**Background**

Beginners aged 14 and over want a ready-to-fly toy hexacopter: a six-rotor craft with a small video camera. They fly indoors and in calm, dry weather outdoors, hit walls at low speed and land hard. Our 2.4 GHz handset and our USB charger for single 3.7 V lithium cells already exist.

We are a toy maker with our own assembly lines. We can call on toolmakers, plastics and rubber moulders, metal and wire shops, electronics assemblers, printers and catalogue suppliers.

**Goals**

- Hover for 0.13 h on one charge, drawing 20 W at 3.7 V.
- Lift a spare payload of 15 g.
- With that payload, give full thrust of at least 1.1 times the weight, down to 3.5 V.
- Obey the handset at 80 m in the open.
- Record 2 MP video on a microSD card (15 x 11 x 1 mm) that comes out without tools.
- Show the pilot, at dusk, which end is the front.
- Let the user change the battery by hand, and change propellers and motors with a screwdriver and no soldering.

**Constraints**

- 100,000 craft a year.
- At most 500 x 450 mm over everything, and 90 mm high.
- Under 250 g at take-off with the payload, the usual registration limit.
- A slow bump into a flat wall must not bring the blades into contact with it.
- A level 250 mm drop onto a hard floor must not break it.
- A blocked rotor must not burn out its motor.
- The radio stays within the rules for the 2.4 GHz band.
- Use at 0 to 40 °C. Rain and dust sealing are not needed.

# The design

## What six rotors must lift

My mass budget is 165 g. Adding up the pieces and wires gives nearer 184 g, so I size the lift for 199 g with the payload. That is 33 gf (0.325 N) a rotor.

The energy is 20 W x 0.13 h = 2.6 Wh, or 703 mAh at 3.7 V. I take a 750 mAh pouch cell, 8.5 x 25 x 42 mm. At 25 C it can give 19 A, though its protection board and plug allow only 15 A. Full throttle takes about 12.5 A.

## Large slow propellers in a small footprint

Hover power falls as the propellers grow. A 135 mm disc needs ideally 0.325^1.5 / √(2 x 1.2 x 0.0143) = 1.0 W, so six need 6 W. Half the diameter would double that.

Six rotors on a 142 mm radius are also 142 mm apart, which leaves about 6.4 mm between the circles that the blade tips sweep. The size limit would admit a somewhat larger circle, but this one lifts an estimated 250 gf at 3.5 V, against 1.1 x 199 = 219 gf needed, with shorter arms. Closed guards will need longer ones.

| Choice | Alternative | Why it loses |
|---|---|---|
| 135 mm propeller, geared 6:1 | Same propeller on the motor shaft | 3.9 mN m / 0.66 + 0.18 = 6.1 A a motor, about 37 A in all; the cell gives 19 A |
| | Half-size propellers on the motor shafts | Twice the ideal hover power |
| One carrier for motor and rotor bearings | Bearings in one shell, motor in the other | The gear centres would depend on the fit of two large thin shells |
| Guard on the outer side only | Full ring round each propeller | Two 2.3 mm rims in the 6.4 mm between tips would leave under 1 mm to each blade on arms this short |
| Four separate legs | Two skids | A rail between front and rear feet adds about 150 mm of plastic a side |

## Getting torque from a small brushed motor

The motor is a coreless 8.5 x 20 mm type giving 0.66 mN m an ampere, with 0.18 A idle current. At 90% gear efficiency:

- Hover with payload needs about 3.9 mN m at the rotor: 3.9 / (0.66 x 6 x 0.9) + 0.18 = 1.3 A. Without the payload it is 1.2 A, and the transistors switch at about 72% duty, so the six motors take 6 x 1.2 x 0.72 = 5.2 A from the cell. Camera, lights and logic bring that to about 5.6 A.
- The 2 A limit gives (2 - 0.18) x 0.66 x 6 x 0.9 = 6.5 mN m, against 6 mN m at full thrust.
- At 6,000 rpm the motor turns at 36,000 rpm. That takes about 2.5 V of back-EMF and, at 1.9 A, 1.0 V of winding loss. Only 0.2 V of 3.7 V is left for the cell, switch and wires, so full thrust needs a fresh cell.

The gears are module 0.4 with 10 and 60 teeth. A profile shift of +0.4 on the pinion and -0.4 on the wheel almost removes the small pinion's undercut and keeps the running centres at 14 mm. The seats stand at 13.94 mm, because tooth force takes up the bearing play.

The rotor shaft is a 2.96 mm stainless tube in two oiled bronze bushes, 19.2 mm apart between their middles. Lift presses the gear's hub on the lower bush. Keys at both ends carry torque, and a cross screw holds the propeller.

## A hollow airframe that closes over its wiring

Two 0.9 mm shells meet on a flat seam and form the hull, six arms and six pods. Full thrust is only 0.54 N a pod, so knocks matter more than lift. Twelve screws close the seam, at radii of 61 and 111 mm, and tabs locate the arms.

Each carrier stands on three posts in the lower shell. Its motor tower comes up through the upper shell, and the blades pass about 1 mm above it. The front 6 mm of the can stays outside the tower to cool.

## Walls and hard landings

Each guard has three spokes and a rim reaching 81.5 mm from the rotor axis. Against a flat wall the rim stands at least 12 mm outside the blade tips. It lies below the blades.

Each leg reaches 56 mm from its screw. I estimate 14 N on a foot in the drop. At the root, where the leg leaves the belly, this gives 14 x 44 / (5.6 x 4.4² / 6) = 34 MPa, which is about the yield of PP. Ribs in the lower shell spread the load into the hull's side.

Stopping at that load takes about 17 mm, and at 227 g it would take 17 x √(227 / 184) = 19 mm. The legs therefore hold the camera 23 mm off the floor; 8 mm shorter, they would let it strike.

## Battery, boards and wires

The cell lies in a belly bay, pressed to its roof by foam on the door, which also leaves room for swelling. The plug is joined outside the hatch and then tucked in behind the cell. A fork on the battery box takes the pull. The door opens 100°, so with the craft on its back it stays open by its weight.

The main board sits on four rubber grommets, which soften vibration at its gyro. Its 31 mm antenna is a quarter wave at 2.4 GHz. Each motor has a shunt, so firmware can hold it to 2 A. A blocked motor held to 2 A would never trip a stop set at 4 A, so the stop weighs current against voltage. The winding has 1.0 V / 1.9 A = 0.53 ohm: blocked, it draws 1.9 A a volt, while a turning motor draws 1.9 / 3.5 = 0.54 A a volt at full thrust and less in hover. Firmware stops all six when one stays over 1 A a volt for 0.3 s. By then a blocked winding has taken 2² x 0.53 x 0.3 = 0.6 J, about as much as in a second of hovering. I estimate that a rotor starting from rest drops below 1 A a volt in 0.12 s; the delay is to be tested.

Motor and light wires run through the arms in moulded combs, which keep them below the seam and off the screw sockets. They plug in at the board. Light strips shine down through blue lenses, and red ones on the two rear arms.

The camera hangs under the nose, 23 mm clear of the floor, with a notch for the card in its side.

## What each piece is made of

At 100,000 craft a year, moulding suits nearly all the shaped pieces. It asks for even walls, draft, and screw bosses cored so that they do not sink.

| Pieces | Material | Process |
|---|---|---|
| Shells, legs, guards, propellers, gear covers, battery box | PP, which bends before it breaks | Injection moulding |
| Carriers, canopy, battery door, camera case | ABS, for stiffness and steady size | Injection moulding |
| Pinions; main gears | PA6; acetal | Injection moulding |
| Lenses | Tinted PC | Injection moulding |
| Rotor shafts | 304 stainless tube | Notched, holed and parted on a tube machine, tumbled, ground |
| Main board, light strips | FR4 | Etched and reflowed |
| Motors, bushes, cell, camera modules, switch, plugs, sockets, antenna, foam pad, grommets, 64 screws | Various | Bought |

## Building it and taking it apart

1. Door, switch and battery box go into the lower shell, then lenses and light strips.
2. Carriers with motors and bushes follow, then the main board and camera. The main board's plugs go in.
3. The upper shell, with its canopy, closes over them.
4. On its back, the craft takes the shell screws, geared shafts, gear covers and legs.
5. Upright, it takes guards and propellers. The cell goes in last, through the belly door.

A propeller or guard comes off with one screw. A motor needs no soldering, but all propellers and guards must come off before the upper shell, and so must the two front legs, which each cover a shell screw: 26 screws, and three more for that pod's gear cover.

## Against the brief

| Target | Verdict |
|---|---|
| 500 x 450 x 90 mm | Met: 447 x 408 x 87 mm; longer arms must stay within the limit |
| Under 250 g with payload | Met: 180 g on budget, about 199 g by adding up the pieces |
| 0.13 h hover | Missed on estimate: 0.75 Ah / 5.6 A = 0.134 h only if the whole charge is used; 7 minutes is possible. With a fifth left over, the cell must hold 6.8 x 0.13 / 0.8 = 1.1 Ah, in a larger bay: heavier guards, arms and cell may bring the craft to 212 g without payload, and its draw to 5.2 x (212 / 184)^1.5 + 0.4 = 6.8 A |
| 20 W in hover | Missed on estimate: 5.6 A x 3.7 V = 20.7 W. A larger cell and heavier guards and arms may bring it to 6.8 A x 3.7 V = 25 W, so I ask the buyer: may it take 25 W if the 0.13 h is kept? |
| 15 g payload; thrust 1.1 times weight at 3.5 V | To be tested: an estimated 250 gf / 199 gf = 1.26 now, but only 1.1 at the 227 g that heavier guards, arms and cell may bring; there is no hook, so the load must be taped on |
| 80 m range | To be tested |
| 2 MP video, card out without tools | Met: push-push holder behind an open notch |
| Front visible at dusk | To be tested: red marks the rear and blue the front, but the lenses face down and stand only 0.3 mm out of the arms. If they are too dim from the side, they must stand out further |
| Battery by hand; repairs by screwdriver | Battery and propellers met: a finger latch and a plug pulled by hand, and one screw a propeller. A motor is a long job, and is pressed into its carrier and pinion, so the spare must be a carrier with bushes, motor, pinion and plug fitted; I have yet to specify it |
| Slow bump into a wall | To be tested: at least 12 mm between rim line and blades |
| 250 mm drop | Missed on estimate: the leg's root is at about the yield of PP, and at 227 g would pass it with 34 x √(227 / 184) = 38 MPa; the tops of the shell's leg ribs are also highly loaded. A thicker root makes the leg stiffer and loads the ribs more, so both must be worked out together for the heavier craft. The camera should stay clear, with 23 mm for a stop of 17 to 19 mm |
| Blocked rotor | To be tested: held to 2 A, a blocked motor gets only 2 x 0.53 = 1.1 V, and its 1.9 A a volt trips the stop set at 1 A a volt after 0.3 s, but protection depends on firmware |
| 2.4 GHz rules | To be tested |
| 0 to 40 °C | To be tested: a cold cell gives less voltage and a shorter flight, so the larger cell must be sized from its maker's figures at 0 °C |
| 100,000 a year | Not shown yet: the processes suit it, but pieces used once a rotor run to 600,000 a year, so cavities and cycle times must be worked out with the toolmaker |

The guards do not keep fingers out. I estimate that one yields at about 4 N, so a hard knock can bend it into its propeller. Firmware then stops the motors only if the propeller is blocked. That will not do near hands: each guard must become a stiff closed ring at blade height, on longer arms, and keep the craft below 250 / 1.1 = 227 g with its payload. The model below has none of my changes to guards, leg roots and cell yet, and all three hold up its release.

design.py (build123d, millimetres) builds the pieces and their assembly, and ends with product, the parts list, where each made piece names the folder of its shop programs. Its other words: bodies: what moves as one, the first standing still; joins: how the copies of a body hold; joints: a tree, each at 0 in the pose drawn; after: joints that move first; holds_by: the pair that keeps a setting, or hand, or load; lifted: off the floor for this move; stops: copies that meet at the end of a range; couples: gears, screws, belts and cables; cables: drawn only; order: each copy with the way it comes from, and how far; show: about six seconds of the product at work; limbs: a latch, tab or flap that bends as part of its piece; yearly: how many are made in a year; spec: the ratings, loads, sizes and flows of such a product; aside: pushed off its place meanwhile; drives: what moves each axis; tools: tool points with their payload; balances: it walks, flies, swims or balances. Part 1 of 3:

FILE: design.py
"""Toy hexacopter camera drone: two shells with six hollow arms, six geared rotors, guards, legs, battery bay and camera."""

import functools
import math

from build123d import *


# ---------------------------------------------------------------- airframe
# Heights are measured from the seam between the shells; the nose is at -y.
SEAM = 55  # seam above the floor: leaves the camera room to sink in a hard landing
WALL = 0.9
LEAD_IN = 0.3  # chamfer on bosses, pegs and sockets
DRAFT = 0.6  # degrees, on bosses, ribs and sockets
ROTOR_R = 142
BEARINGS = [0, 60, 120, 180, 240, 300]
POD_TOP = 12.5
POD_LOW = 7.5
DECK = 11
BELLY = 18
KEEL = 5  # depth of an arm along its light
SLOPE = 0.35  # share of a shoulder's inset that is straight; the rest is curved

# An arm: radius, half width to the right and to the left, shoulder inset, height, bilge inset, depth, lean of the tip
ARM = [
    (90, 7.6, 7.6, 3.9, 8.8, 3.1, KEEL, 0),
    (106, 6.9, 6.9, 3.3, 8, 2.6, KEEL, 0),
    (115, 7.8, 7.8, 3.3, 9, 2.4, 5.6, 0),
    (121, 9.7, 9.7, 3, 11.2, 2, 7, 0),
    (127, 12.3, 12.3, 2.3, POD_TOP, 1.5, POD_LOW, 0),
    (135, 15.3, 15.3, 2.4, POD_TOP, 1.6, POD_LOW, 0),
    (141, 16.1, 16.1, 2.4, POD_TOP, 1.6, POD_LOW, 0),
    (150, 14.4, 14.4, 2.2, POD_TOP, 1.4, POD_LOW, 0.8),
    (155, 11.8, 11.8, 2, POD_TOP, 1.4, POD_LOW, 1.3),
    (160, 7.7, 7.7, 1.7, POD_TOP, 1.2, POD_LOW, 1.7),
    (163, 4.3, 4.3, 1.3, POD_TOP, 1, POD_LOW, 2),
    (165, 1.3, 1.3, 0.6, POD_TOP, 0.5, POD_LOW, 2.2),
]
# The roots of the three right-hand arms, by bearing; the left-hand ones mirror them
ROOTS = {
    0: [(20, 29, 21, 7.5, 10.6, 7, 9, 0), (30, 26.5, 19.5, 7.5, 10.6, 6.5, 9, 0), (36, 17.8, 14.6, 6.5, 10.6, 5.5, 8.6, 0), (40, 13.8, 12.2, 5.8, 10.6, 5, 8.2, 0),
        (46, 10.4, 10, 5.2, 10.5, 4.4, 7.4, 0), (55, 9.1, 8.9, 4.7, 10.3, 3.8, 6, 0), (68, 8.5, 8.5, 4.4, 9.8, 3.4, KEEL, 0)],
    60: [(26, 12, 11, 6, 10.5, 5, 9, 0), (42, 11.3, 10.4, 5.6, 10.5, 4.6, 8, 0), (55, 9.6, 9.4, 4.9, 10.3, 3.8, 6, 0), (68, 8.6, 8.6, 4.4, 9.8, 3.4, KEEL, 0)],
    300: [(30, 15, 12.3, 6, 10.5, 5, 9, 0), (42, 15, 11.3, 5.6, 10.5, 4.8, 8.4, 0), (55, 14, 10.1, 5.2, 10.3, 4.4, 6.6, 0), (61, 12.3, 9.6, 5, 10.1, 4, 5.6, 0),
          (68, 10.3, 9.1, 4.6, 9.8, 3.6, KEEL, 0), (78, 8.6, 8.3, 4.2, 9.4, 3.3, KEEL, 0)],
}
# The hull's right half (x, y) from nose to tail: at the seam, at the deck and at the belly
HULL = [(0, -66), (10, -65), (18, -61.5), (25, -51), (29.5, -39), (31, -27), (31.2, -12), (31.4, 4), (31.6, 19), (30.8, 31), (26.5, 43), (20, 54), (12, 63), (0, 66)]
HULL_DECK = [(0, -64), (9.5, -63), (17, -60), (23.8, -50.5), (28.2, -39), (29.7, -28), (28.3, -14.5), (24.8, -1), (21.8, 12), (20.6, 25), (20, 38), (18, 48), (10.5, 54), (0, 55)]
HULL_BELLY = [(0, -60), (8.5, -59), (15.5, -56), (22, -47.5), (24.8, -37), (25.2, -25), (25.2, -11), (25.2, 3), (25.2, 17), (24.3, 28), (21, 39), (16, 48.5), (9, 55), (0, 57)]
# The canopy above the deck: y, side panel's foot (x, z), crease (x, z), height of the spine
CANOPY = [
    (-66, 20, -6, 18, -3.5, 0.5),
    (-61, 19.5, -0.5, 17, 2, 6),
    (-51, 23.6, 1.8, 15.2, 9.2, 11.8),
    (-39, 28, 1.8, 14.5, 12.9, 14.8),
    (-28, 29.5, 1.8, 14.3, 14, 15.8),
    (-14, 28, 1.8, 14.2, 13.7, 15.5),
    (0, 24.4, 1.8, 14, 12.3, 14.2),
    (12, 21.7, 1.8, 14.2, 10.3, 12.6),
    (25, 20.5, 1.8, 15.3, 7.2, 10.4),
    (39, 21, 0.3, 18.8, 3.2, 7.8),
    (48, 22, -1.5, 19.5, 1.3, 5.6),
    (57, 22, -5, 19.5, -2, 1.8),
]
SPINE = [(-56, 6.5, -0.3), (-47, 5.5, 0.35), (-34, 4, 0.6), (-15, 2.4, 0.55), (3, 1.5, 0.35), (18, 1, -0.2)]  # the ridge along the band: y, half width, height
CANOPY_REVEAL = 0.2  # the deck shows so much round the canopy
CANOPY_SCREWS = [-53, 39]  # y
DECK_WINDOWS = [[(3.5, -58), (14.5, -57), (25.5, -32), (22, -3), (3.5, -3)], [(3.5, 3), (20.5, 3), (17.5, 25), (16, 48), (3.5, 50)]]
SPRUE_PAD_D = 4
SHELL_SCREWS = [61, 111]  # radii
SHELL_TABS = [82, 98]  # radii of the locating tabs
TAB_T, TAB_W, TAB_H, TAB_LEAD = 0.9, 1.1, 1.6, 0.5
LANE_Y, LANE_Z, COMB_SLOT = 4.1, -2, 1.6  # a pair of wires is pressed into a slot on each side of each shell screw

# ---------------------------------------------------------------- self-tapping screws
SMALL, SMALL_PILOT, SMALL_CLEAR, SMALL_BOSS, SMALL_SINK = 1.4, 1.1, 1.6, 3, 3
LARGE, LARGE_PILOT, LARGE_CLEAR, LARGE_BOSS, LARGE_SINK = 1.7, 1.35, 1.9, 3.6, 3.5
FLANGE_D, FLANGE_T, SMALL_PITCH = 4.5, 0.3, 0.63  # washer head of the board's screws
PILOT_END_D = 1  # far end of a tapered pilot that cores its boss out
SHORT, LONG = 4, 6  # lengths
PLAY = 0.2  # on the diameter of pegs and spigots
SOCKET_D, SOCKET_DEEP = 5.1, 1.3  # a ring that takes the end of a boss
SHELL_SEAT = -1.6  # where the heads of the shell screws bear

# ---------------------------------------------------------------- rotor drive, about the rotor's axis; the motor lies toward -x
MODULE, PINION_TEETH, GEAR_TEETH, SHIFT, PRESSURE = 0.4, 10, 60, 0.4, 20
PINION_THIN, GEAR_THIN = 0.01, 0.12  # the backlash comes off the wheel, which leaves the pinion its long tips
DEDENDUM = 1.5  # modules: leaves the tips room at the closest centres
MESH_SET = 0.06  # the seats stand closer by the bearings' play, which the tooth force takes up
MOTOR_X = MESH_SET - MODULE * (PINION_TEETH + GEAR_TEETH) / 2
MOTOR_D, MOTOR_L, MOTOR_SHAFT, MOTOR_E, MOTOR_NOSE = 8.5, 20, 1, 5, 3  # coreless motor 8520
MOTOR_Z = -2  # front face
RIDGES, RIDGE_D, RIDGE_L = 6, 1.08, 3.2  # straight knurl on the motor's shaft
REST_W, REST_T, REST_R = 5, 1.2, 3.7  # rib of the lower shell that traps the motor in its tower
GRIP = 0.05  # interference of a press fit in plastic
PINION_Z, PINION_L, PINION_TIP_D, PINION_BORE = -6.9, 3.9, 5, 0.99
GEAR_Z, GEAR_FACE, GEAR_WEB, GEAR_RIM_D = -6.3, 2.4, 0.8, 20.8
GEAR_HUB_D, GEAR_HUB_Z, GEAR_BORE, GEAR_HOLES, GEAR_HOLE_D, GEAR_HOLE_R = 5, -8, 2.87, 6, 5.4, 6.7
SHAFT_D, SHAFT_BORE, SHAFT_L, SHAFT_Z, JOURNAL_D, SHAFT_CHAMFER = 3, 2.4, 35, -7.2, 2.96, 0.15
KEY_SLOT, KEY_DEEP, KEY_PLAY = 1.6, 1.5, 0.1  # a notch across each end of the shaft takes a key of the gear or the propeller
BUSH_D, BUSH_L, BUSH_PROUD = 5, 3, 0.2  # sintered bush 3 x 5 x 3 to ISO 2795
END_PLAY = 0.2  # at each bush
TUBE_LOW, TUBE_TOP, TUBE_D, TUBE_BORE = -2.5, 19.3, 7.2, 4.5
TOWER_D, TOWER_TOP = 11, 21.8
TOWER_LOW, CHANNEL_W, CHANNEL_OUT, WIRE_NOTCH = 4, 2.8, 5.5, 6.5  # the can's front end stands free to cool; way of its wires
CRUSH_RIBS, CRUSH_W, CRUSH = 4, 0.5, 0.09  # ribs without draft that grip the motor, and their interference
CAP_SLOT_R, CAP_SLOT_W, CAP_SLOT_ARC = 3.1, 1.1, 40
PLATE_D, PLATE_Z = 22.8, POD_TOP - WALL  # the carrier's pierced plate, flush with the pod
PLATE_SLOTS = [(34, 26), (90, 26)]  # bearing and arc, to each side
PLATE_SLOT_R, PLATE_SLOT_W, PLATE_WINDOW, PLATE_WINDOW_D = 8.3, 2, 137, 4.4
POD_GAP = 0.2
TIP_X = 15.5
POSTS = [(TIP_X, 0), (MOTOR_X, 7), (MOTOR_X, -7)]
POST_D, POST_Z, POST_RIB_Z = 3, -5.3, 7.5
WELL_D, PINION_WELL_D = 25.4, 5.8  # opening under the gears
COVER_D, COVER_EAR_D, COVER_DISH, COVER_DISH_D, COVER_SPIGOT = 27.4, 5, 1.4, 22, 0.6
COVER_SPOKES, COVER_SPOKE_W, COVER_VENT_D, COVER_HUB_D = 5, 2.8, 17.6, 6
COVER_T, COVER_EYE_D, COVER_REST_D = 0.9, 1.8, 4  # the gear rests on a ring until its propeller is on; a pin through the eye lifts it

# ---------------------------------------------------------------- propellers
PROP_D, HUB_D, HUB_TOP = 135, 8, 32
HUB_Z = TUBE_TOP + BUSH_PROUD + END_PLAY
HUB_RECESS_D, HUB_RECESS, HUB_EYE_D = 6, 0.6, 3.2
CROSS_Z, CROSS_SEAT, CROSS_HOLE_D = 23.6, 2.4, 1.6  # cross screw, in line with the keys
LEAD_EDGE, KINK, TIP_TRAIL, ROOT_TRAIL, TIP_R = 3.7, (14.5, -13.6), -8, (2.5, -2), 2
# A blade: radius, trailing edge, heights of the leading and the trailing edge, thickness
BLADE = [(0, -15, 30.4, 22.2, 1.6), (15, -13.6, 30.5, 23.4, 1.1), (41, -10.8, 30.3, 26.6, 0.9), (69, -7.8, 30, 28.2, 0.8)]
BLADE_EDGE, CAMBER = 0.7, 0.05  # edge thickness
BLADE_ANGLES = [78, 146, 40, 81, 148, 21]
SPINS = [1, -1, 1, -1, 1, -1]  # 1: anticlockwise from above

# ---------------------------------------------------------------- guards
GUARD_R, RIM_R, RIM_W, SPOKE_W, SPOKE_ANGLE = 81.5, 77, 2.3, 2.1, 48.5
GUARD_ROOT, GUARD_T, GUARD_SEAT = 3.4, 2.3, 1.6  # depth at the saddle, at the rim and under the screw's head
GUARD_FLAT, GUARD_RISE, CORNER_R, CROTCH_R = 22, 9.4, 5.5, 3.8
SADDLE_IN, SADDLE_ANGLE, SADDLE_TIP = 12.6, 56, (18.4, 2.2)
SADDLE_END, SADDLE_SIDE = 14.6, (14.8, 7.4)
GUARD_PEG_D, GUARD_PEG_L, GUARD_PEG_R, GUARD_PEG_ANGLE = 1.4, 2, 14.1, 28

# ---------------------------------------------------------------- legs
LEG_X, LEG_Y, LEG_MID, LEG_REACH = 17, 25.2, -10, 56
LEG_HEADINGS = {1: 65, -1: 59}  # rear and front, from the x axis
LEG_PAD, LEG_PEGS, LEG_PEG_D = 2.2, [5, 9.5], 2
LEG_BACK = [(-3.5, 0), (13, 0), (42, -10.2), (57, -32)]  # along the leg and down from the belly
LEG_UNDER = [(-3.5, -2.8), (3, -3.8), (12, -4.4), (40, -13.3), (54.4, -32)]
LEG_PLAN = [(-4.5, 1.6), (0, 2.8), (15, 2.8), (58, 1.7)]  # along the leg, half width; the heel narrows to stay behind the hatch's edge
LEG_RIB_L, LEG_RIB_APART, LEG_RIB_TOP = 30, 3.8, -7  # ribs that tie each leg's boss to the hull's side and the arm's root
FOOT_D, FOOT_W, FOOT_CORE_D = 6.6, 12.6, 4.2

# ---------------------------------------------------------------- battery bay
FLOOR = -BELLY + WALL
BAY_W, BAY_FRONT, BAY_REAR, BAY_H = 27, -23.1, 48.5, 10
HATCH_FRONT, HATCH_REAR = -22.8, 46.5
BOX_SCREWS = [(16.2, 6), (-16.2, 6)]
BOX_FENCES = [-12, 38]  # y
BOX_WINDOWS = [(0, -19.5, 14, 4.5), (0, -5, 22, 15), (0, 18.5, 22, 16), (0, 41, 25, 12)]  # x, y, width, length
CELL_T, CELL_W, CELL_L, CELL_Y, CELL_END = 8.5, 25, 42, -14.5, 4  # pouch cell 852540
CELL_SIDE, CELL_RIBS = 0.4, [-8, 16]  # room round the cell; y of the ribs that guide it
CELL_LEADS, LEAD_SLOT = [-7.4, -9.6], (-6.6, 8.4, 7.5)  # x of the cell's leads; x, width and height of their slot in the rear wall
PAD_W, PAD_L, PAD_Y = 20, 5, 6.5  # foam on the door that holds the cell against the roof and lets it swell
HINGE_Y, HINGE_Z, HINGE_D, HINGE_OUT, KNUCKLE_W, KNUCKLE_D = -19.7, -15.6, 2.6, 15.8, 1.8, 4.8
NOTCH_W, NOTCH_Z = HINGE_D + 0.3, HINGE_Z + 0.1  # the box's notches over the door's pins
DOOR_GAP, DOOR_LIP, DOOR_OPEN = 0.25, 0.8, 100  # it opens past upright, and its weight keeps it there
DOOR_RIB_L, DOOR_RIB_T, DOOR_RIB_H, DOOR_RIB_END = 56, 1.1, 4.8, 0.5
DOOR_VENTS, DOOR_VENT_W, DOOR_VENT_L, DOOR_VENT_PITCH = 3, 2, 14, 5  # ahead of the pad, and as many behind it
LATCH_W, LATCH_T, LATCH_H, LATCH_GAP, BARB, LATCH_TAB, LATCH_PRESS = 12, 1.25, 10.5, 2, 0.8, 2, 10
BARB_RISE = 0.2  # the barb's face rises to its tip: it takes up the mouldings' scatter, and is too flat to slip
SWITCH_Y, SWITCH_L, SWITCH_W, SWITCH_H, LEVER, SWITCH_TRAVEL, SWITCH_PITCH = 53, 8.5, 3.7, 3.5, (2, 1.5, 3), 2, 2.5
FINGER_H = 4.5

# ---------------------------------------------------------------- boards and plugs
BOARD_W, BOARD_FRONT, BOARD_REAR, BOARD_T, BOARD_Z, BOARD_CORNER = 40, -20, 36, 0.8, 0.2, 3
BOARD_SCREWS = [(x, y) for x in (-11, 11) for y in (-16, 32)]
GROMMET_D, GROMMET_NECK, GROMMET_BORE, GROMMET_LIP, BOARD_POST_D = 5.8, 4, 3, 0.8, 4.4
PH_PITCH, PH_H, PH_BACK, PH_FRONT, PH_OUT, PH_HOLE = 2, 4.8, 1.35, 6.25, 2, 0.75  # JST PH side-entry socket
PICO_PITCH, PICO_H, PICO_BACK, PICO_FRONT, PICO_OUT, PICO_HOLE = 1.25, 3.5, 1.05, 4.45, 1.2, 0.5  # Molex PicoBlade side-entry socket
ARM_PORTS = [(7, 0), (21, 0), (21, 180), (7, 180), (-7, 180), (-7, 0)]  # y, and the way that the mouths face
MOTOR_PORT, LIGHT_PORT = -3, 3.4  # along the board's edge from there
CAMERA_SOCKET = (0, BOARD_FRONT + PH_FRONT, 270)
SWITCH_SOCKET = (-4, BOARD_REAR - PH_FRONT, 90)
POWER_AT, POWER_PITCH, POWER_HOLE = (4.6, 32.5), 3.5, 1.3  # where the battery socket's lead is soldered in
POWER_SIZE, POWER_GRIP, POWER_Y = (4.2, 7.6, 8), 7, 37.5  # socket and plug are joined outside the hatch, and tucked in behind the cell
BATTERY_WIRE, GRIP_Y, GRIP_TOP = 1.5, 34.2, -2  # 20 AWG; a fork on the battery box grips the lead
ANTENNA_AT, ANTENNA_D, ANTENNA_L, ANTENNA_H = (5, -10), 0.7, 31, 7.5
STRIP_R, STRIP_L, STRIP_W, STRIP_T, STRIP_Z = 86.5, 35, 5.6, 0.8, 0
STRIP_FIX, STRIP_PEG_D, STRIP_PADS, STRIP_PAD_HOLE = 14.3, 1.4, [(-10.4, 1.4), (-10.4, -1.4)], 0.7
LENS_L, LENS_W, LENS_FLANGE, LENS_PROUD, LENS_T, LENS_PIP = 21, 4, 0.9, 0.3, 1, 9
LENS_COLOURS = ["Blue", "Red", "Red", "Blue", "Blue", "Blue"]

# ---------------------------------------------------------------- camera, about the middle of its case
CAMERA_Y, CASE_W, CASE_L, CASE_H, CASE_CORNER, CASE_EDGE, CASE_DRAFT = -43.5, 23, 37, 14, 5, 3, 1
CASE_WALL = 1.1
CASE_MOUNTS = [(0, -5), (0, 3)]
CASE_SCREWS = [(6.6, -5.8), (-6, 13.7)]  # ahead of and behind the card's holder
CASE_SLOT = (0, 8.8, 10.6, 5)  # x, y, width, length: lets the plug through
VIDEO_W, VIDEO_L, VIDEO_Y, VIDEO_T, VIDEO_Z = 18, 24, 4, 0.8, -0.4
CARD_Y, CARD_W, CARD_L, CARD_T, CARD_SLOT = 4, 11, 15, 1, 2.4  # microSD card, and the depth of its notch in the case
HOLDER_W, HOLDER_L, HOLDER_T = 14, 15, 1.7  # push-push holder: its back stands 2.5 behind the card, for the stroke of 1.2
EYE_D, EYE_L, SENSOR_W, SENSOR_L, SENSOR_Y = 7, 5.6, 8, 3.5, -13.6

LOW = (Align.CENTER, Align.CENTER, Align.MIN)
HIGH = (Align.CENTER, Align.CENTER, Align.MAX)
TAPER = math.tan(math.radians(DRAFT))


# ================================================================ sculpted bodies
def at(rows, x):
    """The row at x, on curves that pass through the given rows and never overshoot them."""
    steps = [b[0] - a[0] for a, b in zip(rows, rows[1:])]
    rates = [[(v - u) / h for u, v in zip(a, b)] for a, b, h in zip(rows, rows[1:], steps)]
    slopes = [rates[0], *([2 * p * q / (p + q) if p * q > 0 else 0 for p, q in zip(a, b)] for a, b in zip(rates, rates[1:])), rates[-1]]
    k = max([0] + [i for i in range(len(steps)) if rows[i][0] <= x])
    h, t = steps[k], (x - rows[k][0]) / steps[k]
    return [(1 + 2 * t) * (1 - t) ** 2 * a + t * (1 - t) ** 2 * h * p + t * t * (3 - 2 * t) * b + t * t * (t - 1) * h * q
            for a, b, p, q in zip(rows[k], rows[k + 1], slopes[k], slopes[k + 1])]


def stations(rows, first, last, count, column):
    """Places for sections, evenly spaced along one column's curve."""
    xs = [first + (last - first) * k / 200 for k in range(201)]
    ys = [at(rows, x)[column] for x in xs]
    run = [0]
    for k in range(200):
        run.append(run[-1] + math.hypot(xs[k + 1] - xs[k], ys[k + 1] - ys[k]))
    return [at(list(zip(run, xs)), run[-1] * k / (count - 1))[1] for k in range(count)]


def tuck(t):
    """How far a shoulder has turned in at the share t of its height."""
    return SLOPE * t + (1 - SLOPE) * t * t


def curve(*points):
    return Edge.make_spline([Vector(p) for p in points], parameters=list(range(len(points))))


def polar(r, angle):
    return r * math.cos(math.radians(angle)), r * math.sin(math.radians(angle))


def arm_point(rows, r, z, hand, side):
    _, right, left, shoulder, top, bilge, depth, lean = at(rows, r)
    inset, high = (shoulder, top) if side > 0 else (bilge, depth)
    return Vector(r - lean * z / POD_TOP, hand * ((left if hand > 0 else right) - inset * tuck(z / high)), side * z)


@functools.cache
def arm_body(bearing, side, wall):
    """An arm with its pod along +x, above (1) or below (-1) the seam; with wall, the room inside."""
    rows, column, sections = ROOTS[bearing] + ARM, 4 if side > 0 else 6, []
    for r in stations(rows, rows[0][0] + wall, rows[-1][0] - 1.7 * wall, 40, 1):
        high = at(rows, r)[column] - wall * math.hypot(1, (at(rows, r + 0.1)[column] - at(rows, r - 0.1)[column]) / 0.2)
        right, left = [], []
        for hand, flank in ((-1, right), (1, left)):
            for z in (-0.6, (high - 0.6) / 2, high):
                p = arm_point(rows, r, z, hand, side)
                normal = (arm_point(rows, r + 0.1, z, hand, side) - p).cross(arm_point(rows, r, z + 0.1, hand, side) - p).normalized()
                flank.append(p - Vector(0, hand * wall / abs(normal.Y), 0))
        sections.append(Wire([curve(*right), Edge.make_line(right[-1], left[-1]), curve(*left[::-1]), Edge.make_line(left[0], right[0])]))
    return Solid.make_loft(sections)


def ring(half, z, insets):
    """A closed, symmetric outline through the points of its right half, drawn in by insets."""
    points = [Vector(x, y, z) for x, y in half + [(-x, y) for x, y in half[-2:0:-1]]]
    inward = [Vector(0, 0, 1).cross(points[(k + 1) % len(points)] - points[k - 1]).normalized() for k in range(len(points))]
    points = [p + n * inset for p, n, inset in zip(points, inward, insets + insets[-2:0:-1])]
    return Wire([Edge.make_spline(points, periodic=True, parameters=list(range(len(points) + 1)))])


def hull_body(side, wall):
    end, high = (HULL_DECK, DECK) if side > 0 else (HULL_BELLY, BELLY)
    sections = []
    for k in range(4):
        z = -1 + (high - wall + 1) * k / 3
        share, rate = tuck(z / high), (tuck((z + 0.1) / high) - tuck(z / high)) / 0.1
        half = [(x + share * (u - x), y + share * (v - y)) for (x, y), (u, v) in zip(HULL, end)]
        sections.append(ring(half, side * z, [wall * math.hypot(1, rate * math.dist(p, q)) for p, q in zip(HULL, end)]))
    return Solid.make_loft(sections)


@functools.cache
def star(side, wall=0):
    """Hull and six arms as one solid."""
    body = hull_body(side, wall)
    for bearing in ROOTS:
        arm = arm_body(bearing, side, wall).rotate(Axis.Z, bearing)
        body = body.fuse(arm).fuse(arm.mirror(Plane.YZ))
    return body


def canopy_point(y, t, panel, wall):
    """A point of the side panel (t from its foot to the crease) or of the band (t from the crease to the spine)."""
    def skin(y, t):
        _, foot_x, foot_z, crease_x, crease_z, spine = at(CANOPY, y)
        if panel:
            return Vector(foot_x - (foot_x - crease_x) * (t + tuck(t)) / 2, y, foot_z + (crease_z - foot_z) * t)
        return Vector(crease_x * (1 - t), y, spine - (spine - crease_z) * (1 - t) * (1 - 0.8 * t))
    p = skin(y, t)
    normal = (skin(y + 0.1, t) - p).cross(skin(y, t + 0.01) - p).normalized()
    across = Vector(normal.X, 0, normal.Z)
    return p - across * (wall * math.copysign(1, normal.Z) / across.length ** 2)


@functools.cache
def canopy_body(wall=0):
    sections = []
    for y in stations(CANOPY, CANOPY[0][0], CANOPY[-1][0], 28, 5):
        panel, band = (lambda t: canopy_point(y, t, True, wall)), (lambda t: canopy_point(y, t, False, wall))
        up, over = panel(1) - panel(0.99), band(0.01) - band(0)
        crease = panel(1) + up * ((band(0) - panel(1)).cross(over).Y / up.cross(over).Y)
        right = [Vector(panel(-0.3).X, y, wall - 12), panel(-0.3), panel(0.33), crease, band(0.5), Vector(0, y, band(1).Z)]
        left = [Vector(-p.X, y, p.Z) for p in right[::-1]]
        sections.append(Wire([Edge.make_line(*right[:2]), curve(*right[1:4]), curve(*right[3:]), curve(*left[:3]), curve(*left[2:5]), Edge.make_line(*left[4:]), Edge.make_line(left[5], right[0])]))
    plan = Solid.make_loft([ring(HULL_DECK, z, [CANOPY_REVEAL + wall + z / 20] * len(HULL_DECK)) for z in (-1, 18)])
    return Solid.make_loft(sections) & plan


def spine_body():
    """The ridge of the canopy, which runs out into the band at both ends."""
    sections = []
    for k in range(12):
        y, half, high = at(SPINE, SPINE[0][0] + (SPINE[-1][0] - SPINE[0][0]) * k / 11)
        crest, foot = at(CANOPY, y)[5], canopy_point(y, 1 - half / at(CANOPY, y)[3], False, 0).Z - 0.35
        sections.append(Wire.make_polygon([(half, y, foot), (0, y, crest + high), (-half, y, foot), (0, y, foot - WALL)]))
    return Solid.make_loft(sections)


def blade_point(row, u):
    """A point of a blade's mean line, u from the leading (0) to the trailing edge (1)."""
    r, trail, lead_z, trail_z, _ = row
    return Vector(r, LEAD_EDGE + (trail - LEAD_EDGE) * u, lead_z + (trail_z - lead_z) * u + 4 * CAMBER * (LEAD_EDGE - trail) * u * (1 - u))


def blade_body():
    sections = []
    for row in BLADE:
        half = [(u, Vector(0, 0, (BLADE_EDGE + (row[4] - BLADE_EDGE) * share) / 2)) for u, share in ((-0.05, 0), (0.3, 1), (0.65, 0.8), (1.05, 0))]
        upper, lower = [blade_point(row, u) + h for u, h in half], [blade_point(row, u) - h for u, h in half]
        sections.append(Wire([curve(*upper), Edge.make_line(upper[-1], lower[-1]), curve(*lower[::-1]), Edge.make_line(lower[0], upper[0])]))
    return Solid.make_loft(sections)


# ================================================================ features that many pieces share
def boss(d, free, root):
    """A drafted post, d across at its free end."""
    return Solid.make_cone(d / 2, d / 2 + abs(root - free) * TAPER, abs(root - free), Plane((0, 0, free), z_dir=(0, 0, math.copysign(1, root - free))))


def rod(d, z0, z1):
    return Solid.make_cylinder(d / 2, abs(z1 - z0), Plane((0, 0, min(z0, z1))))


def peg(d, free, root):
    """A boss whose free end has a lead-in."""
    post = boss(d, free, root)
    return post.chamfer(LEAD_IN, None, [min(post.edges().filter_by(GeomType.CIRCLE), key=lambda e: abs(e.center().Z - free))])


def socket_room(d, floor, mouth):
    """The room for a peg of d, open upward, with its lead-in."""
    flare = Solid.make_cone((d + PLAY) / 2, (d + PLAY) / 2 + LEAD_IN, LEAD_IN, Plane.XY.offset(mouth - LEAD_IN))
    return rod(d + PLAY, floor, mouth - LEAD_IN).fuse(flare)


def key_bar(end, play=0):
    """Lies along y across the shaft's end at that height; its round tip finds the notch."""
    with BuildPart() as bar:
        with BuildSketch(Plane.XZ):
            with Locations((0, end)):
                SlotOverall(2 * (KEY_DEEP - 2 * play), KEY_SLOT - play, rotation=90)
        extrude(amount=SHAFT_D, both=True)
    return bar.part


def rib(length, thick, free, root):
    """A drafted rib along x, so thick at its free edge."""
    grow = 2 * abs(root - free) * TAPER
    return Solid.make_loft([Wire.make_rect(length + more, thick + more, Plane.XY.offset(z)) for z, more in ((free, 0), (root, grow))], ruled=True)


def pods():
    return PolarLocations(ROTOR_R, len(BEARINGS))


def teeth(count, shift, tip_d, thin):
    """An involute outline with a tooth on +x."""
    pitch_r, angle = MODULE * count / 2, math.radians(PRESSURE)
    base_r, root_r = pitch_r * math.cos(angle), pitch_r - MODULE * (DEDENDUM - shift)
    half = (MODULE * (math.pi / 2 + 2 * shift * math.tan(angle)) - thin) / (2 * pitch_r) + math.tan(angle) - angle
    start = max(base_r, root_r)
    radii = [start + (tip_d / 2 - start) * share for share in (0, 0.15, 0.5, 1)]
    flank = [(r, math.degrees(half - math.tan(math.acos(base_r / r)) + math.acos(base_r / r))) for r in radii]
    with BuildSketch() as outline:
        with BuildLine():
            for k in range(count):
                mid, foot = 360 * k / count, flank[0][1]
                for hand in (-1, 1):
                    Spline([polar(r, mid + hand * a) for r, a in flank])
                    if root_r < base_r:
                        Line(polar(root_r, mid + hand * foot), polar(base_r, mid + hand * foot))
                Line(polar(tip_d / 2, mid - flank[-1][1]), polar(tip_d / 2, mid + flank[-1][1]))
                Line(polar(root_r, mid + foot), polar(root_r, mid + 360 / count - foot))
        make_face()
    return outline.sketch


def tower_plan(grow):
    """The motor's tower, drawn out inboard for its wire channel; grow 0 is the room inside."""
    big, small, apart = (MOTOR_D - GRIP) / 2, CHANNEL_W / 2, CHANNEL_OUT - CHANNEL_W / 2
    touch = 90 + math.degrees(math.asin((big - small) / apart))
    with BuildSketch() as plan:
        with BuildLine(Location((MOTOR_X, 0))):
            can = CenterArc((0, 0), big + grow, -touch, 2 * touch)
            channel = CenterArc((-apart, 0), small + grow, touch, 360 - 2 * touch)
            Line(can @ 1, channel @ 0)
            Line(channel @ 1, can @ 0)
        make_face()
    return plan.sketch


GUARD_PEGS = [polar(GUARD_PEG_R, hand * GUARD_PEG_ANGLE) for hand in (1, -1)]
LEG_PLACES = [Location((sx * LEG_X, LEG_MID + sy * LEG_Y, 0), (0, 0, 90 * sy - sx * sy * (90 - LEG_HEADINGS[sy]))) for sx in (1, -1) for sy in (1, -1)]
SHELL_BOSS_END = SHELL_SEAT + 1
SHAFT_TOP = SHAFT_Z + SHAFT_L
LEG_PILOT_END = -BELLY - LEG_PAD + LONG + 0.6
CASE_PILOT_END = -BELLY - CASE_WALL + SHORT + 0.6
TOWER_WALL = (TOWER_D - MOTOR_D) / 2


# ================================================================ airframe
def pod_opening():
    """Room for the carrier's plate and tower, and the holes that hold the guard."""
    with BuildSketch() as opening:
        Circle(PLATE_D / 2 + POD_GAP)
        add(tower_plan(TOWER_WALL + POD_GAP))
        fillet([v for v in opening.vertices() if MOTOR_X < v.X < 0], 4)
        with Locations((TIP_X, 0)):
            Circle(LARGE_CLEAR / 2)
        with Locations(*GUARD_PEGS):
            Circle((GUARD_PEG_D + PLAY) / 2)
    return opening.sketch


def make_upper_shell():
    with BuildPart() as bosses:
        for r in SHELL_SCREWS:
            with PolarLocations(r, len(BEARINGS)):
                top = at(ROOTS[0] + ARM, r)[4]
                add(peg(SMALL_BOSS, SHELL_BOSS_END, top - WALL / 2))
                add(boss(PILOT_END_D, top - WALL - 0.2, SHELL_BOSS_END), mode=Mode.SUBTRACT)
        with Locations(*[(0, y) for y in CANOPY_SCREWS]):  # sockets for the canopy's bosses
            add(boss(SOCKET_D, DECK + SOCKET_DEEP, DECK - WALL / 2))
            add(socket_room(SMALL_BOSS, DECK - WALL, DECK + SOCKET_DEEP), mode=Mode.SUBTRACT)
        add(boss(SPRUE_PAD_D, POD_TOP + 0.1, DECK - WALL / 2))
    with BuildPart() as shell:
        add(star(1))
        split(bisect_by=Plane.XY)
        add(star(1, WALL), mode=Mode.SUBTRACT)
        add(bosses.part)
        with BuildSketch(Plane.XY.offset(POD_TOP + 1)):
            with pods():
                add(pod_opening())
            add(deck_windows())
            with Locations(*[(0, y) for y in CANOPY_SCREWS]):
                Circle(SMALL_CLEAR / 2)
        extrude(amount=-KEEL, mode=Mode.SUBTRACT)
    return shell.part


def deck_windows():
    with BuildSketch() as windows:
        for corners in DECK_WINDOWS:
            Polygon(*corners, align=None)
        fillet(windows.vertices(), 3)
        mirror(about=Plane.YZ)
    return windows.sketch


def lower_arm_fittings():
    """What stands in the lower half of each arm."""
    with BuildPart() as tabs:  # ribs that stand above the seam and locate the upper shell
        for r in SHELL_TABS:
            inside = at(ROOTS[0] + ARM, r)[1] - WALL - 0.3
            with Locations((r, inside + 0.4), (r, -inside - 0.4)):
                add(rib(TAB_T, 2 * TAB_W + 0.8, 0, -KEEL))
        add(arm_body(0, -1, WALL / 2), mode=Mode.INTERSECT)
        for r in SHELL_TABS:
            inside = at(ROOTS[0] + ARM, r)[1] - WALL - 0.3
            with BuildSketch(Plane.YZ.offset(r)):
                Polygon((inside - TAB_W, 0), (inside, 0), (inside, TAB_H - 2 * TAB_LEAD), (inside - TAB_LEAD, TAB_H), (inside - TAB_W, TAB_H), align=None)
                mirror(about=Plane.YZ)
            extrude(amount=TAB_T / 2, both=True)
    with BuildPart() as fittings:
        add(tabs.part)
        for r in SHELL_SCREWS:
            with Locations((r, 0)):
                add(boss(SOCKET_D, SHELL_BOSS_END + SOCKET_DEEP, WALL / 2 - at(ROOTS[0] + ARM, r)[6] + 0.1))
        with Locations((STRIP_R + STRIP_FIX, 0)):  # seats of the light strip
            add(boss(SMALL_BOSS, STRIP_Z, WALL / 2 - KEEL))
            add(rod(SMALL_PILOT, STRIP_Z, STRIP_Z + STRIP_T - SHORT - 0.6), mode=Mode.SUBTRACT)
        with Locations((STRIP_R - STRIP_FIX, 0)):
            add(boss(SMALL_BOSS - 0.6, STRIP_Z, WALL / 2 - KEEL))
            add(peg(STRIP_PEG_D, STRIP_Z + TAB_H, STRIP_Z))
        with Locations(*[(ROTOR_R + x, y) for x, y in POSTS]):  # sockets for the carrier's posts
            add(boss(SOCKET_D, POST_Z + SOCKET_DEEP, WALL / 2 - POD_LOW))
        with Locations((ROTOR_R + MOTOR_X - REST_R, 0)):  # rest under the motor's rim
            add(rib(REST_T, REST_W, MOTOR_Z - PLAY, 0.6 * WALL - POD_LOW))
    return fittings.part


def wire_combs():
    """A rib across each arm at each shell screw, with a slot on each side that keeps the wires off the socket and under the seam."""
    combs = []
    for bearing in ROOTS:
        with BuildPart() as comb:
            with Locations(*[(r, 0) for r in SHELL_SCREWS]):
                add(rib(WALL, 4 * POD_LOW, -PLAY, -POD_LOW))
            add(arm_body(bearing, -1, WALL / 2), mode=Mode.INTERSECT)
            with BuildSketch(Plane.YZ):
                with Locations((LANE_Y, LANE_Z - COMB_SLOT / 4), (-LANE_Y, LANE_Z - COMB_SLOT / 4)):
                    Rectangle(COMB_SLOT, KEEL, align=(Align.CENTER, Align.MIN))
                    with Locations((0, COMB_SLOT / 4 - LANE_Z - PLAY)):
                        RegularPolygon(COMB_SLOT / 2 + LEAD_IN, 4)
            extrude(amount=ROTOR_R, mode=Mode.SUBTRACT)
        placed = [solid.rotate(Axis.Z, bearing) for solid in comb.solids()]
        combs += [*placed, *(solid.mirror(Plane.YZ) for solid in placed)]
    return combs


def leg_ribs():
    """Two ribs along each leg and one across carry its boss on the hull's side."""
    with BuildPart() as ribs:
        for place in LEG_PLACES:
            with Locations(*[place * Location((LEG_RIB_L / 2 - 1, hand * LEG_RIB_APART / 2)) for hand in (1, -1)]):
                add(rib(LEG_RIB_L, WALL, LEG_RIB_TOP, FLOOR - WALL / 3))
            with Locations((place.position.X + math.copysign(LEG_RIB_L / 2, place.position.X), place.position.Y)):
                add(rib(LEG_RIB_L, WALL, LEG_RIB_TOP, FLOOR - WALL / 3))
        add(star(-1, WALL / 2), mode=Mode.INTERSECT)
    return ribs.solids()


def lower_arm_holes():
    with BuildPart() as holes:
        with Locations(*[(r, 0) for r in SHELL_SCREWS]):
            add(boss(SMALL_SINK, SHELL_SEAT, -POD_LOW))
            add(rod(SMALL_CLEAR, SHELL_SEAT, SHELL_BOSS_END))
            add(socket_room(SMALL_BOSS, SHELL_BOSS_END, SHELL_BOSS_END + SOCKET_DEEP))
        with Locations(*[(ROTOR_R + x, y) for x, y in POSTS]):
            add(rod(SMALL_CLEAR, -POD_LOW - 1, POST_Z))
            add(socket_room(POST_D, POST_Z, POST_Z + SOCKET_DEEP))
        with BuildSketch(Plane.XY.offset(-KEEL - 1)):  # window of the lens
            with Locations((STRIP_R, 0)):
                SlotOverall(LENS_L + PLAY, LENS_W + PLAY)
        extrude(amount=3)
        with BuildSketch(Plane.XY.offset(-POD_LOW - 1)):  # well under the gears
            with Locations((ROTOR_R, 0)):
                Circle(WELL_D / 2)
            with Locations((ROTOR_R + MOTOR_X, 0)):
                Circle(PINION_WELL_D / 2)
        extrude(amount=3)
    return holes.part


def belly_fittings():
    """Bosses for legs and camera, fences for the battery box, and the cradle of the switch."""
    with BuildPart() as fittings:
        with Locations(*LEG_PLACES):
            add(boss(LARGE_BOSS, LEG_PILOT_END + WALL, FLOOR - WALL / 2))
        with Locations(*[(x, CAMERA_Y + y) for x, y in CASE_MOUNTS]):
            add(boss(SMALL_BOSS, CASE_PILOT_END + WALL, FLOOR - WALL / 2))
        with Locations(*[(hand * (BAY_W / 2 + WALL + PLAY + WALL / 2), y) for hand in (1, -1) for y in BOX_FENCES]):
            add(rib(WALL, SMALL_BOSS, FLOOR + SOCKET_DEEP, FLOOR - WALL / 2))
        with Locations((0, SWITCH_Y)):
            add(rib(SWITCH_L + PLAY + 2 * WALL, SWITCH_W + PLAY + 2 * WALL, FLOOR + SWITCH_H - 1, FLOOR - WALL / 2))
            Box(SWITCH_L + PLAY, SWITCH_W + PLAY, 2 * BELLY, mode=Mode.SUBTRACT)
    return fittings.part


def belly_holes():
    with BuildPart() as holes:
        with BuildSketch(Plane.XY.offset(-BELLY - 1)):
            with Locations((0, (HATCH_FRONT + HATCH_REAR) / 2)):
                RectangleRounded(BAY_W, HATCH_REAR - HATCH_FRONT, 0.5)
            with Locations((0, SWITCH_Y)):
                Rectangle(LEVER[0] + SWITCH_TRAVEL + 1, LEVER[1] + 1)
            with Locations((CASE_SLOT[0], CAMERA_Y + CASE_SLOT[1])):
                RectangleRounded(*CASE_SLOT[2:], 0.5)
            with Locations(*BOX_SCREWS):
                Circle(SMALL_CLEAR / 2)
            with Locations(*[place * Location((x, 0)) for place in LEG_PLACES for x in LEG_PEGS]):
                Circle((LEG_PEG_D + PLAY) / 2)
        extrude(amount=WALL + 2)
        with Locations(*LEG_PLACES):
            add(rod(LARGE_PILOT, -BELLY - 1, LEG_PILOT_END))
        with Locations(*[(x, CAMERA_Y + y) for x, y in CASE_MOUNTS]):
            add(rod(SMALL_PILOT, -BELLY - 1, CASE_PILOT_END))
    return holes.part


def all_six(part):
    return [solid.rotate(Axis.Z, bearing) for bearing in BEARINGS for solid in part.solids()]


def make_lower_shell():
    fittings, holes = [*all_six(lower_arm_fittings()), *belly_fittings().solids()], [*all_six(lower_arm_holes()), *belly_holes().solids()]
    with BuildPart() as shell:
        add(star(-1))
        split(bisect_by=Plane.XY, keep=Keep.BOTTOM)
        add(star(-1, WALL), mode=Mode.SUBTRACT)
        add([*wire_combs(), *leg_ribs()])
        add(fittings)
        add(holes, mode=Mode.SUBTRACT)
    return shell.part


def make_canopy():
    with BuildPart() as bosses:
        for y in CANOPY_SCREWS:
            with Locations((0, y)):
                add(peg(SMALL_BOSS, 0, BELLY))
                add(boss(PILOT_END_D, at(CANOPY, y)[5] - WALL - 0.5, 0), mode=Mode.SUBTRACT)
        add(canopy_body(WALL / 2), mode=Mode.INTERSECT)
    with BuildPart() as canopy:
        add(canopy_body())
        add(spine_body())
        split(bisect_by=Plane.XY)
        add(canopy_body(WALL), mode=Mode.SUBTRACT)
        add(bosses.part)
    return canopy.part


def make_leg():
    """Along +x from its screw, hanging from z = 0."""
    foot = (LEG_REACH, 0, BELLY - SEAM + FOOT_D / 2)
    with BuildPart() as leg:
        with BuildSketch(Plane.XZ):
            with BuildLine():
                Polyline(*LEG_UNDER[2::-1], *LEG_BACK[:2])
                ThreePointArc(*LEG_BACK[1:])
                Line(LEG_BACK[-1], LEG_UNDER[-1])
                ThreePointArc(*LEG_UNDER[2:])
            make_face()
        extrude(amount=FOOT_W / 2, both=True)
        with BuildSketch(Plane.XY.offset(1)):
            Polygon(*[(x, -y) for x, y in LEG_PLAN], *LEG_PLAN[::-1], align=None)
        extrude(amount=-SEAM, mode=Mode.INTERSECT)
        with Locations(*[(x, 0) for x in LEG_PEGS]):
            add(peg(LEG_PEG_D, 2 * WALL, 0))
        with Locations(Location(foot, (90, 0, 0)), Location(foot, (-90, 0, 0))):
            Cone(FOOT_D / 2, FOOT_D / 2 - 0.2, FOOT_W / 2, align=LOW)
            add(boss(FOOT_CORE_D, 0.8, FOOT_W / 2), mode=Mode.SUBTRACT)
        fillet([e for e in leg.edges().filter_by(GeomType.CIRCLE) if abs(e.center().Y) > FOOT_W / 2 - 0.1 and e.radius > FOOT_CORE_D / 2 + 0.5], 0.8)
        add(rod(LARGE_CLEAR, -LEG_PAD, 0).fuse(rod(LARGE_SINK, -3 * LEG_PAD, -LEG_PAD)), mode=Mode.SUBTRACT)
    return leg.part


# ================================================================ battery bay
ROOF = FLOOR + BAY_H
BOARD_SEAT = BOARD_Z - GROMMET_LIP
BOARD_HEAD = BOARD_Z + BOARD_T + GROMMET_LIP
FINGER_X = SWITCH_L / 2 - 0.6
CELL_FRONT, CELL_REAR = CELL_Y - CELL_SIDE, CELL_Y + CELL_L + CELL_SIDE
LEAD_X = [POWER_AT[0] - POWER_PITCH / 2, POWER_AT[0] + POWER_PITCH / 2]


def box_body(wall):
    """The battery box grown by wall from its room."""
    with BuildPart() as body:
        with BuildSketch(Plane.XY.offset(FLOOR)):
            with Locations((0, (BAY_FRONT + BAY_REAR) / 2)):
                RectangleRounded(BAY_W + 2 * wall, BAY_REAR - BAY_FRONT + 2 * wall, 0.6 + wall)
        extrude(amount=BAY_H + wall, taper=1)
    return body.part


def cell_walls():
    """The cell bears on a flat wall at each end, and slides in over their chamfers; the rear one also stops the door."""
    with BuildPart() as walls:
        for face, out, edge in ((CELL_FRONT, -1, FLOOR + DOOR_GAP), (CELL_REAR, 1, FLOOR)):
            with BuildSketch(Plane.YZ):
                top, lean = ROOF + WALL / 2, BAY_H * TAPER
                Polygon((face - out * lean, top), (face, edge + 4 * LEAD_IN), (face + out * LEAD_IN, edge), (face + out * WALL, edge), (face + out * (WALL + lean), top), align=None)
            extrude(amount=(BAY_W + WALL) / 2, both=True)
        with Locations((LEAD_SLOT[0], CELL_REAR)):
            add(rib(LEAD_SLOT[1], 4 * WALL, FLOOR + LEAD_SLOT[2], FLOOR), mode=Mode.SUBTRACT)
    return walls.part


def make_battery_box():
    with BuildPart() as fork:  # takes the pull of the battery socket's lead
        with Locations((POWER_AT[0], GRIP_Y)):
            add(rib(POWER_PITCH + BATTERY_WIRE + 2.4, 1.2, GRIP_TOP, ROOF + WALL / 2))
        with Locations(*[(x, GRIP_Y) for x in LEAD_X]):
            add(rib(BATTERY_WIRE, 3, ROOF + WALL, GRIP_TOP), mode=Mode.SUBTRACT)
    with BuildPart() as box:
        add(box_body(WALL))
        add(fork.part)
        with Locations(*BOX_SCREWS):
            add(boss(SMALL_BOSS, FLOOR + SHORT + 0.6, FLOOR))
        with Locations(*[(math.copysign(BAY_W / 2 + WALL, x), y) for x, y in BOX_SCREWS]):
            add(rib(2.4, 1.6, FLOOR + SHORT + 0.6, FLOOR))
        with Locations(*BOARD_SCREWS):
            add(boss(BOARD_POST_D, BOARD_SEAT, ROOF + WALL / 2))
            add(peg(GROMMET_BORE - 0.05, BOARD_HEAD, BOARD_SEAT))  # the screw seats on this spigot, which sets the grommet's squeeze
            add(boss(PILOT_END_D, BOARD_HEAD - LONG - 0.8, BOARD_HEAD), mode=Mode.SUBTRACT)
        with Locations(*[(hand * FINGER_X, (BAY_REAR + SWITCH_Y) / 2 + 0.7) for hand in (1, -1)]):  # fingers that hold the switch down
            add(rib(WALL, SWITCH_Y - BAY_REAR + 0.6, FLOOR + SWITCH_H + FINGER_H, FLOOR + SWITCH_H))
        add(box_body(0), mode=Mode.SUBTRACT)
        add(cell_walls())
        with Locations(*[(hand * (CELL_W / 2 + CELL_SIDE + 0.6), y) for hand in (1, -1) for y in CELL_RIBS]):
            add(rib(1.2, WALL, FLOOR, ROOF + WALL / 2))
        with Locations(*BOX_SCREWS):
            add(rod(SMALL_PILOT, FLOOR, -BELLY + SHORT + 0.6), mode=Mode.SUBTRACT)
        with BuildSketch(Plane.XY.offset(ROOF - 0.1)):
            for x, y, width, length in BOX_WINDOWS:
                with Locations((x, y)):
                    RectangleRounded(width, length, 1.5)
        extrude(amount=2 * WALL, mode=Mode.SUBTRACT)
        with BuildSketch(Plane.YZ):  # notches over the door's pins
            with Locations((HINGE_Y, NOTCH_Z - HINGE_D)):
                SlotCenterToCenter(2 * HINGE_D, NOTCH_W, rotation=90)
        extrude(amount=BAY_W, both=True, mode=Mode.SUBTRACT)
    return box.part


DOOR_W = BAY_W - 2 * DOOR_GAP
KNUCKLE_END = CELL_FRONT - WALL - DOOR_GAP  # the knuckles lap the ribs' heels
LATCH_OUT = HATCH_REAR - DOOR_GAP
LATCH_IN = LATCH_OUT - 2 * LATCH_T - LATCH_GAP
LATCH_TOP = -BELLY + LATCH_H
LATCH_BOW = LATCH_TOP - LATCH_GAP / 2 - LATCH_T


def make_battery_door():
    lean = 0.15  # draft of the latch's legs
    heel, catch = HINGE_Y + HINGE_Z + BELLY, FLOOR + 0.03
    with BuildPart() as ribs:  # they stiffen the door, and their heels stop it on the belly
        with Locations(*[Location((hand * (DOOR_W - KNUCKLE_W) / 2, heel + DOOR_RIB_L / 2), (0, 0, 90)) for hand in (1, -1)]):
            add(rib(DOOR_RIB_L, DOOR_RIB_T, -BELLY - DOOR_RIB_H, -BELLY))
        split(bisect_by=Plane((0, heel + DOOR_RIB_L, -BELLY - DOOR_RIB_END), z_dir=(0, -DOOR_RIB_H / DOOR_RIB_L, 1)))
        split(bisect_by=Plane((0, HINGE_Y, HINGE_Z), z_dir=(0, *polar(1, DOOR_OPEN - 90))).offset(HINGE_Z + BELLY))
    with BuildPart() as door:
        with BuildSketch(Plane.XY.offset(-BELLY)):
            with Locations((0, (HINGE_Y - DOOR_LIP + LATCH_OUT) / 2)):
                RectangleRounded(DOOR_W, LATCH_OUT - HINGE_Y + DOOR_LIP, 0.5)
            with Locations((0, LATCH_IN + LATCH_T)):
                Rectangle(LATCH_W + 2.4, LATCH_W, align=(Align.CENTER, Align.MIN), mode=Mode.SUBTRACT)
            with Locations(*[(0, PAD_Y + hand * DOOR_VENT_PITCH * (DOOR_VENTS + 1) / 2) for hand in (1, -1)]):
                with GridLocations(0, DOOR_VENT_PITCH, 1, DOOR_VENTS):
                    SlotOverall(DOOR_VENT_L, DOOR_VENT_W, mode=Mode.SUBTRACT)
        extrude(amount=WALL)
        add(ribs.part)
        with Locations(*[Location((hand * DOOR_W / 2, HINGE_Y, HINGE_Z), (0, 90 * hand, 0)) for hand in (1, -1)]):
            Cylinder(KNUCKLE_D / 2 - 0.05, KNUCKLE_W, align=HIGH)
            Cylinder(HINGE_D / 2, HINGE_OUT - DOOR_W / 2, align=LOW)
        with Locations(*[(hand * (DOOR_W - KNUCKLE_W) / 2, HINGE_Y, HINGE_Z) for hand in (1, -1)]):
            Box(KNUCKLE_W, KNUCKLE_END - HINGE_Y, HINGE_Z - FLOOR + WALL / 2, align=(Align.CENTER, Align.MIN, Align.MAX))
        with BuildSketch(Plane.YZ):  # hairpin spring with its barb and finger tab
            with BuildLine():
                Polyline((LATCH_IN + lean, LATCH_BOW), (LATCH_IN, FLOOR), (LATCH_IN, -BELLY), (LATCH_IN + LATCH_T, -BELLY), (LATCH_IN + LATCH_T + lean, LATCH_BOW))
                ThreePointArc((LATCH_IN + LATCH_T + lean, LATCH_BOW), ((LATCH_IN + LATCH_OUT) / 2, LATCH_TOP - LATCH_T - lean), (LATCH_OUT - LATCH_T - lean, LATCH_BOW))
                Polyline((LATCH_OUT - LATCH_T - lean, LATCH_BOW), (LATCH_OUT - LATCH_T, -BELLY - LATCH_TAB), (LATCH_OUT - 0.05, -BELLY - LATCH_TAB), (LATCH_OUT, catch - BARB_RISE * DOOR_GAP / BARB),
                         (HATCH_REAR + BARB, catch + BARB_RISE), (HATCH_REAR + BARB, catch + BARB_RISE + 0.5), (LATCH_OUT - 0.05, catch + 2.8), (LATCH_OUT - lean, LATCH_BOW))
                ThreePointArc((LATCH_OUT - lean, LATCH_BOW), ((LATCH_IN + LATCH_OUT) / 2, LATCH_TOP - lean), (LATCH_IN + lean, LATCH_BOW))
            make_face()
        extrude(amount=LATCH_W / 2, both=True)
    return door.part


def make_battery():
    with BuildPart() as cell:
        with Locations((0, (CELL_L - CELL_END) / 2)):
            Box(CELL_W, CELL_L - CELL_END, CELL_T, align=LOW)
        fillet(cell.edges().filter_by(Axis.Y), 2)
        with Locations((0, CELL_L - CELL_END / 2, CELL_T / 2)):  # protection board under its tape
            Box(CELL_W - 1, CELL_END, CELL_T - 4)
    return cell.part


def make_battery_pad():
    with BuildPart() as pad:
        Box(PAD_W, PAD_L, BAY_H - CELL_T, align=LOW)
    return pad.part

def make_switch_body():
    """Lever side on z = 0, pins up."""
    with BuildPart() as body:
        Box(SWITCH_L, SWITCH_W, SWITCH_H, align=LOW)
        Box(LEVER[0] + SWITCH_TRAVEL, LEVER[1] + 0.1, 1, align=LOW, mode=Mode.SUBTRACT)
        with Locations((0, 0, SWITCH_H)):
            with GridLocations(SWITCH_PITCH, 0, 3, 1):
                Box(0.6, 0.4, 3.2, align=LOW)
    return body.part


def make_switch_lever():
    with BuildPart() as lever:
        with Locations((-SWITCH_TRAVEL / 2, 0, 0.95)):
            Box(LEVER[0], LEVER[1], LEVER[2] + 0.95, align=HIGH)
    return lever.part


# ================================================================ rotor drive
LOWER_BUSH_Z = TUBE_LOW - BUSH_PROUD
UPPER_BUSH_Z = TUBE_TOP + BUSH_PROUD - BUSH_L
GEAR_HUB_TOP = LOWER_BUSH_Z - END_PLAY
MOTOR_REAR = MOTOR_Z + MOTOR_L


def motor_seat():
    """The drafted room of motor and wires, less the ribs that grip the can."""
    with BuildPart() as ribs:
        with Locations((MOTOR_X, 0)):
            with PolarLocations(MOTOR_D / 2, CRUSH_RIBS, 180 / CRUSH_RIBS):
                add(rib(2, CRUSH_W, TOWER_LOW, MOTOR_REAR))
        with Locations((MOTOR_X, 0, TOWER_LOW)):
            Cylinder((MOTOR_D - CRUSH) / 2, MOTOR_L, align=LOW, mode=Mode.SUBTRACT)
            Cone(MOTOR_D / 2 + 0.4, MOTOR_D / 2 - 0.1, 1, align=LOW, mode=Mode.SUBTRACT)
    with BuildPart() as seat:
        extrude(tower_plan(PLAY / 2 + (MOTOR_REAR - TOWER_LOW) * TAPER).moved(Location((0, 0, TOWER_LOW))), amount=MOTOR_REAR - TOWER_LOW, taper=DRAFT)
        add(ribs.part, mode=Mode.SUBTRACT)
    return seat.part
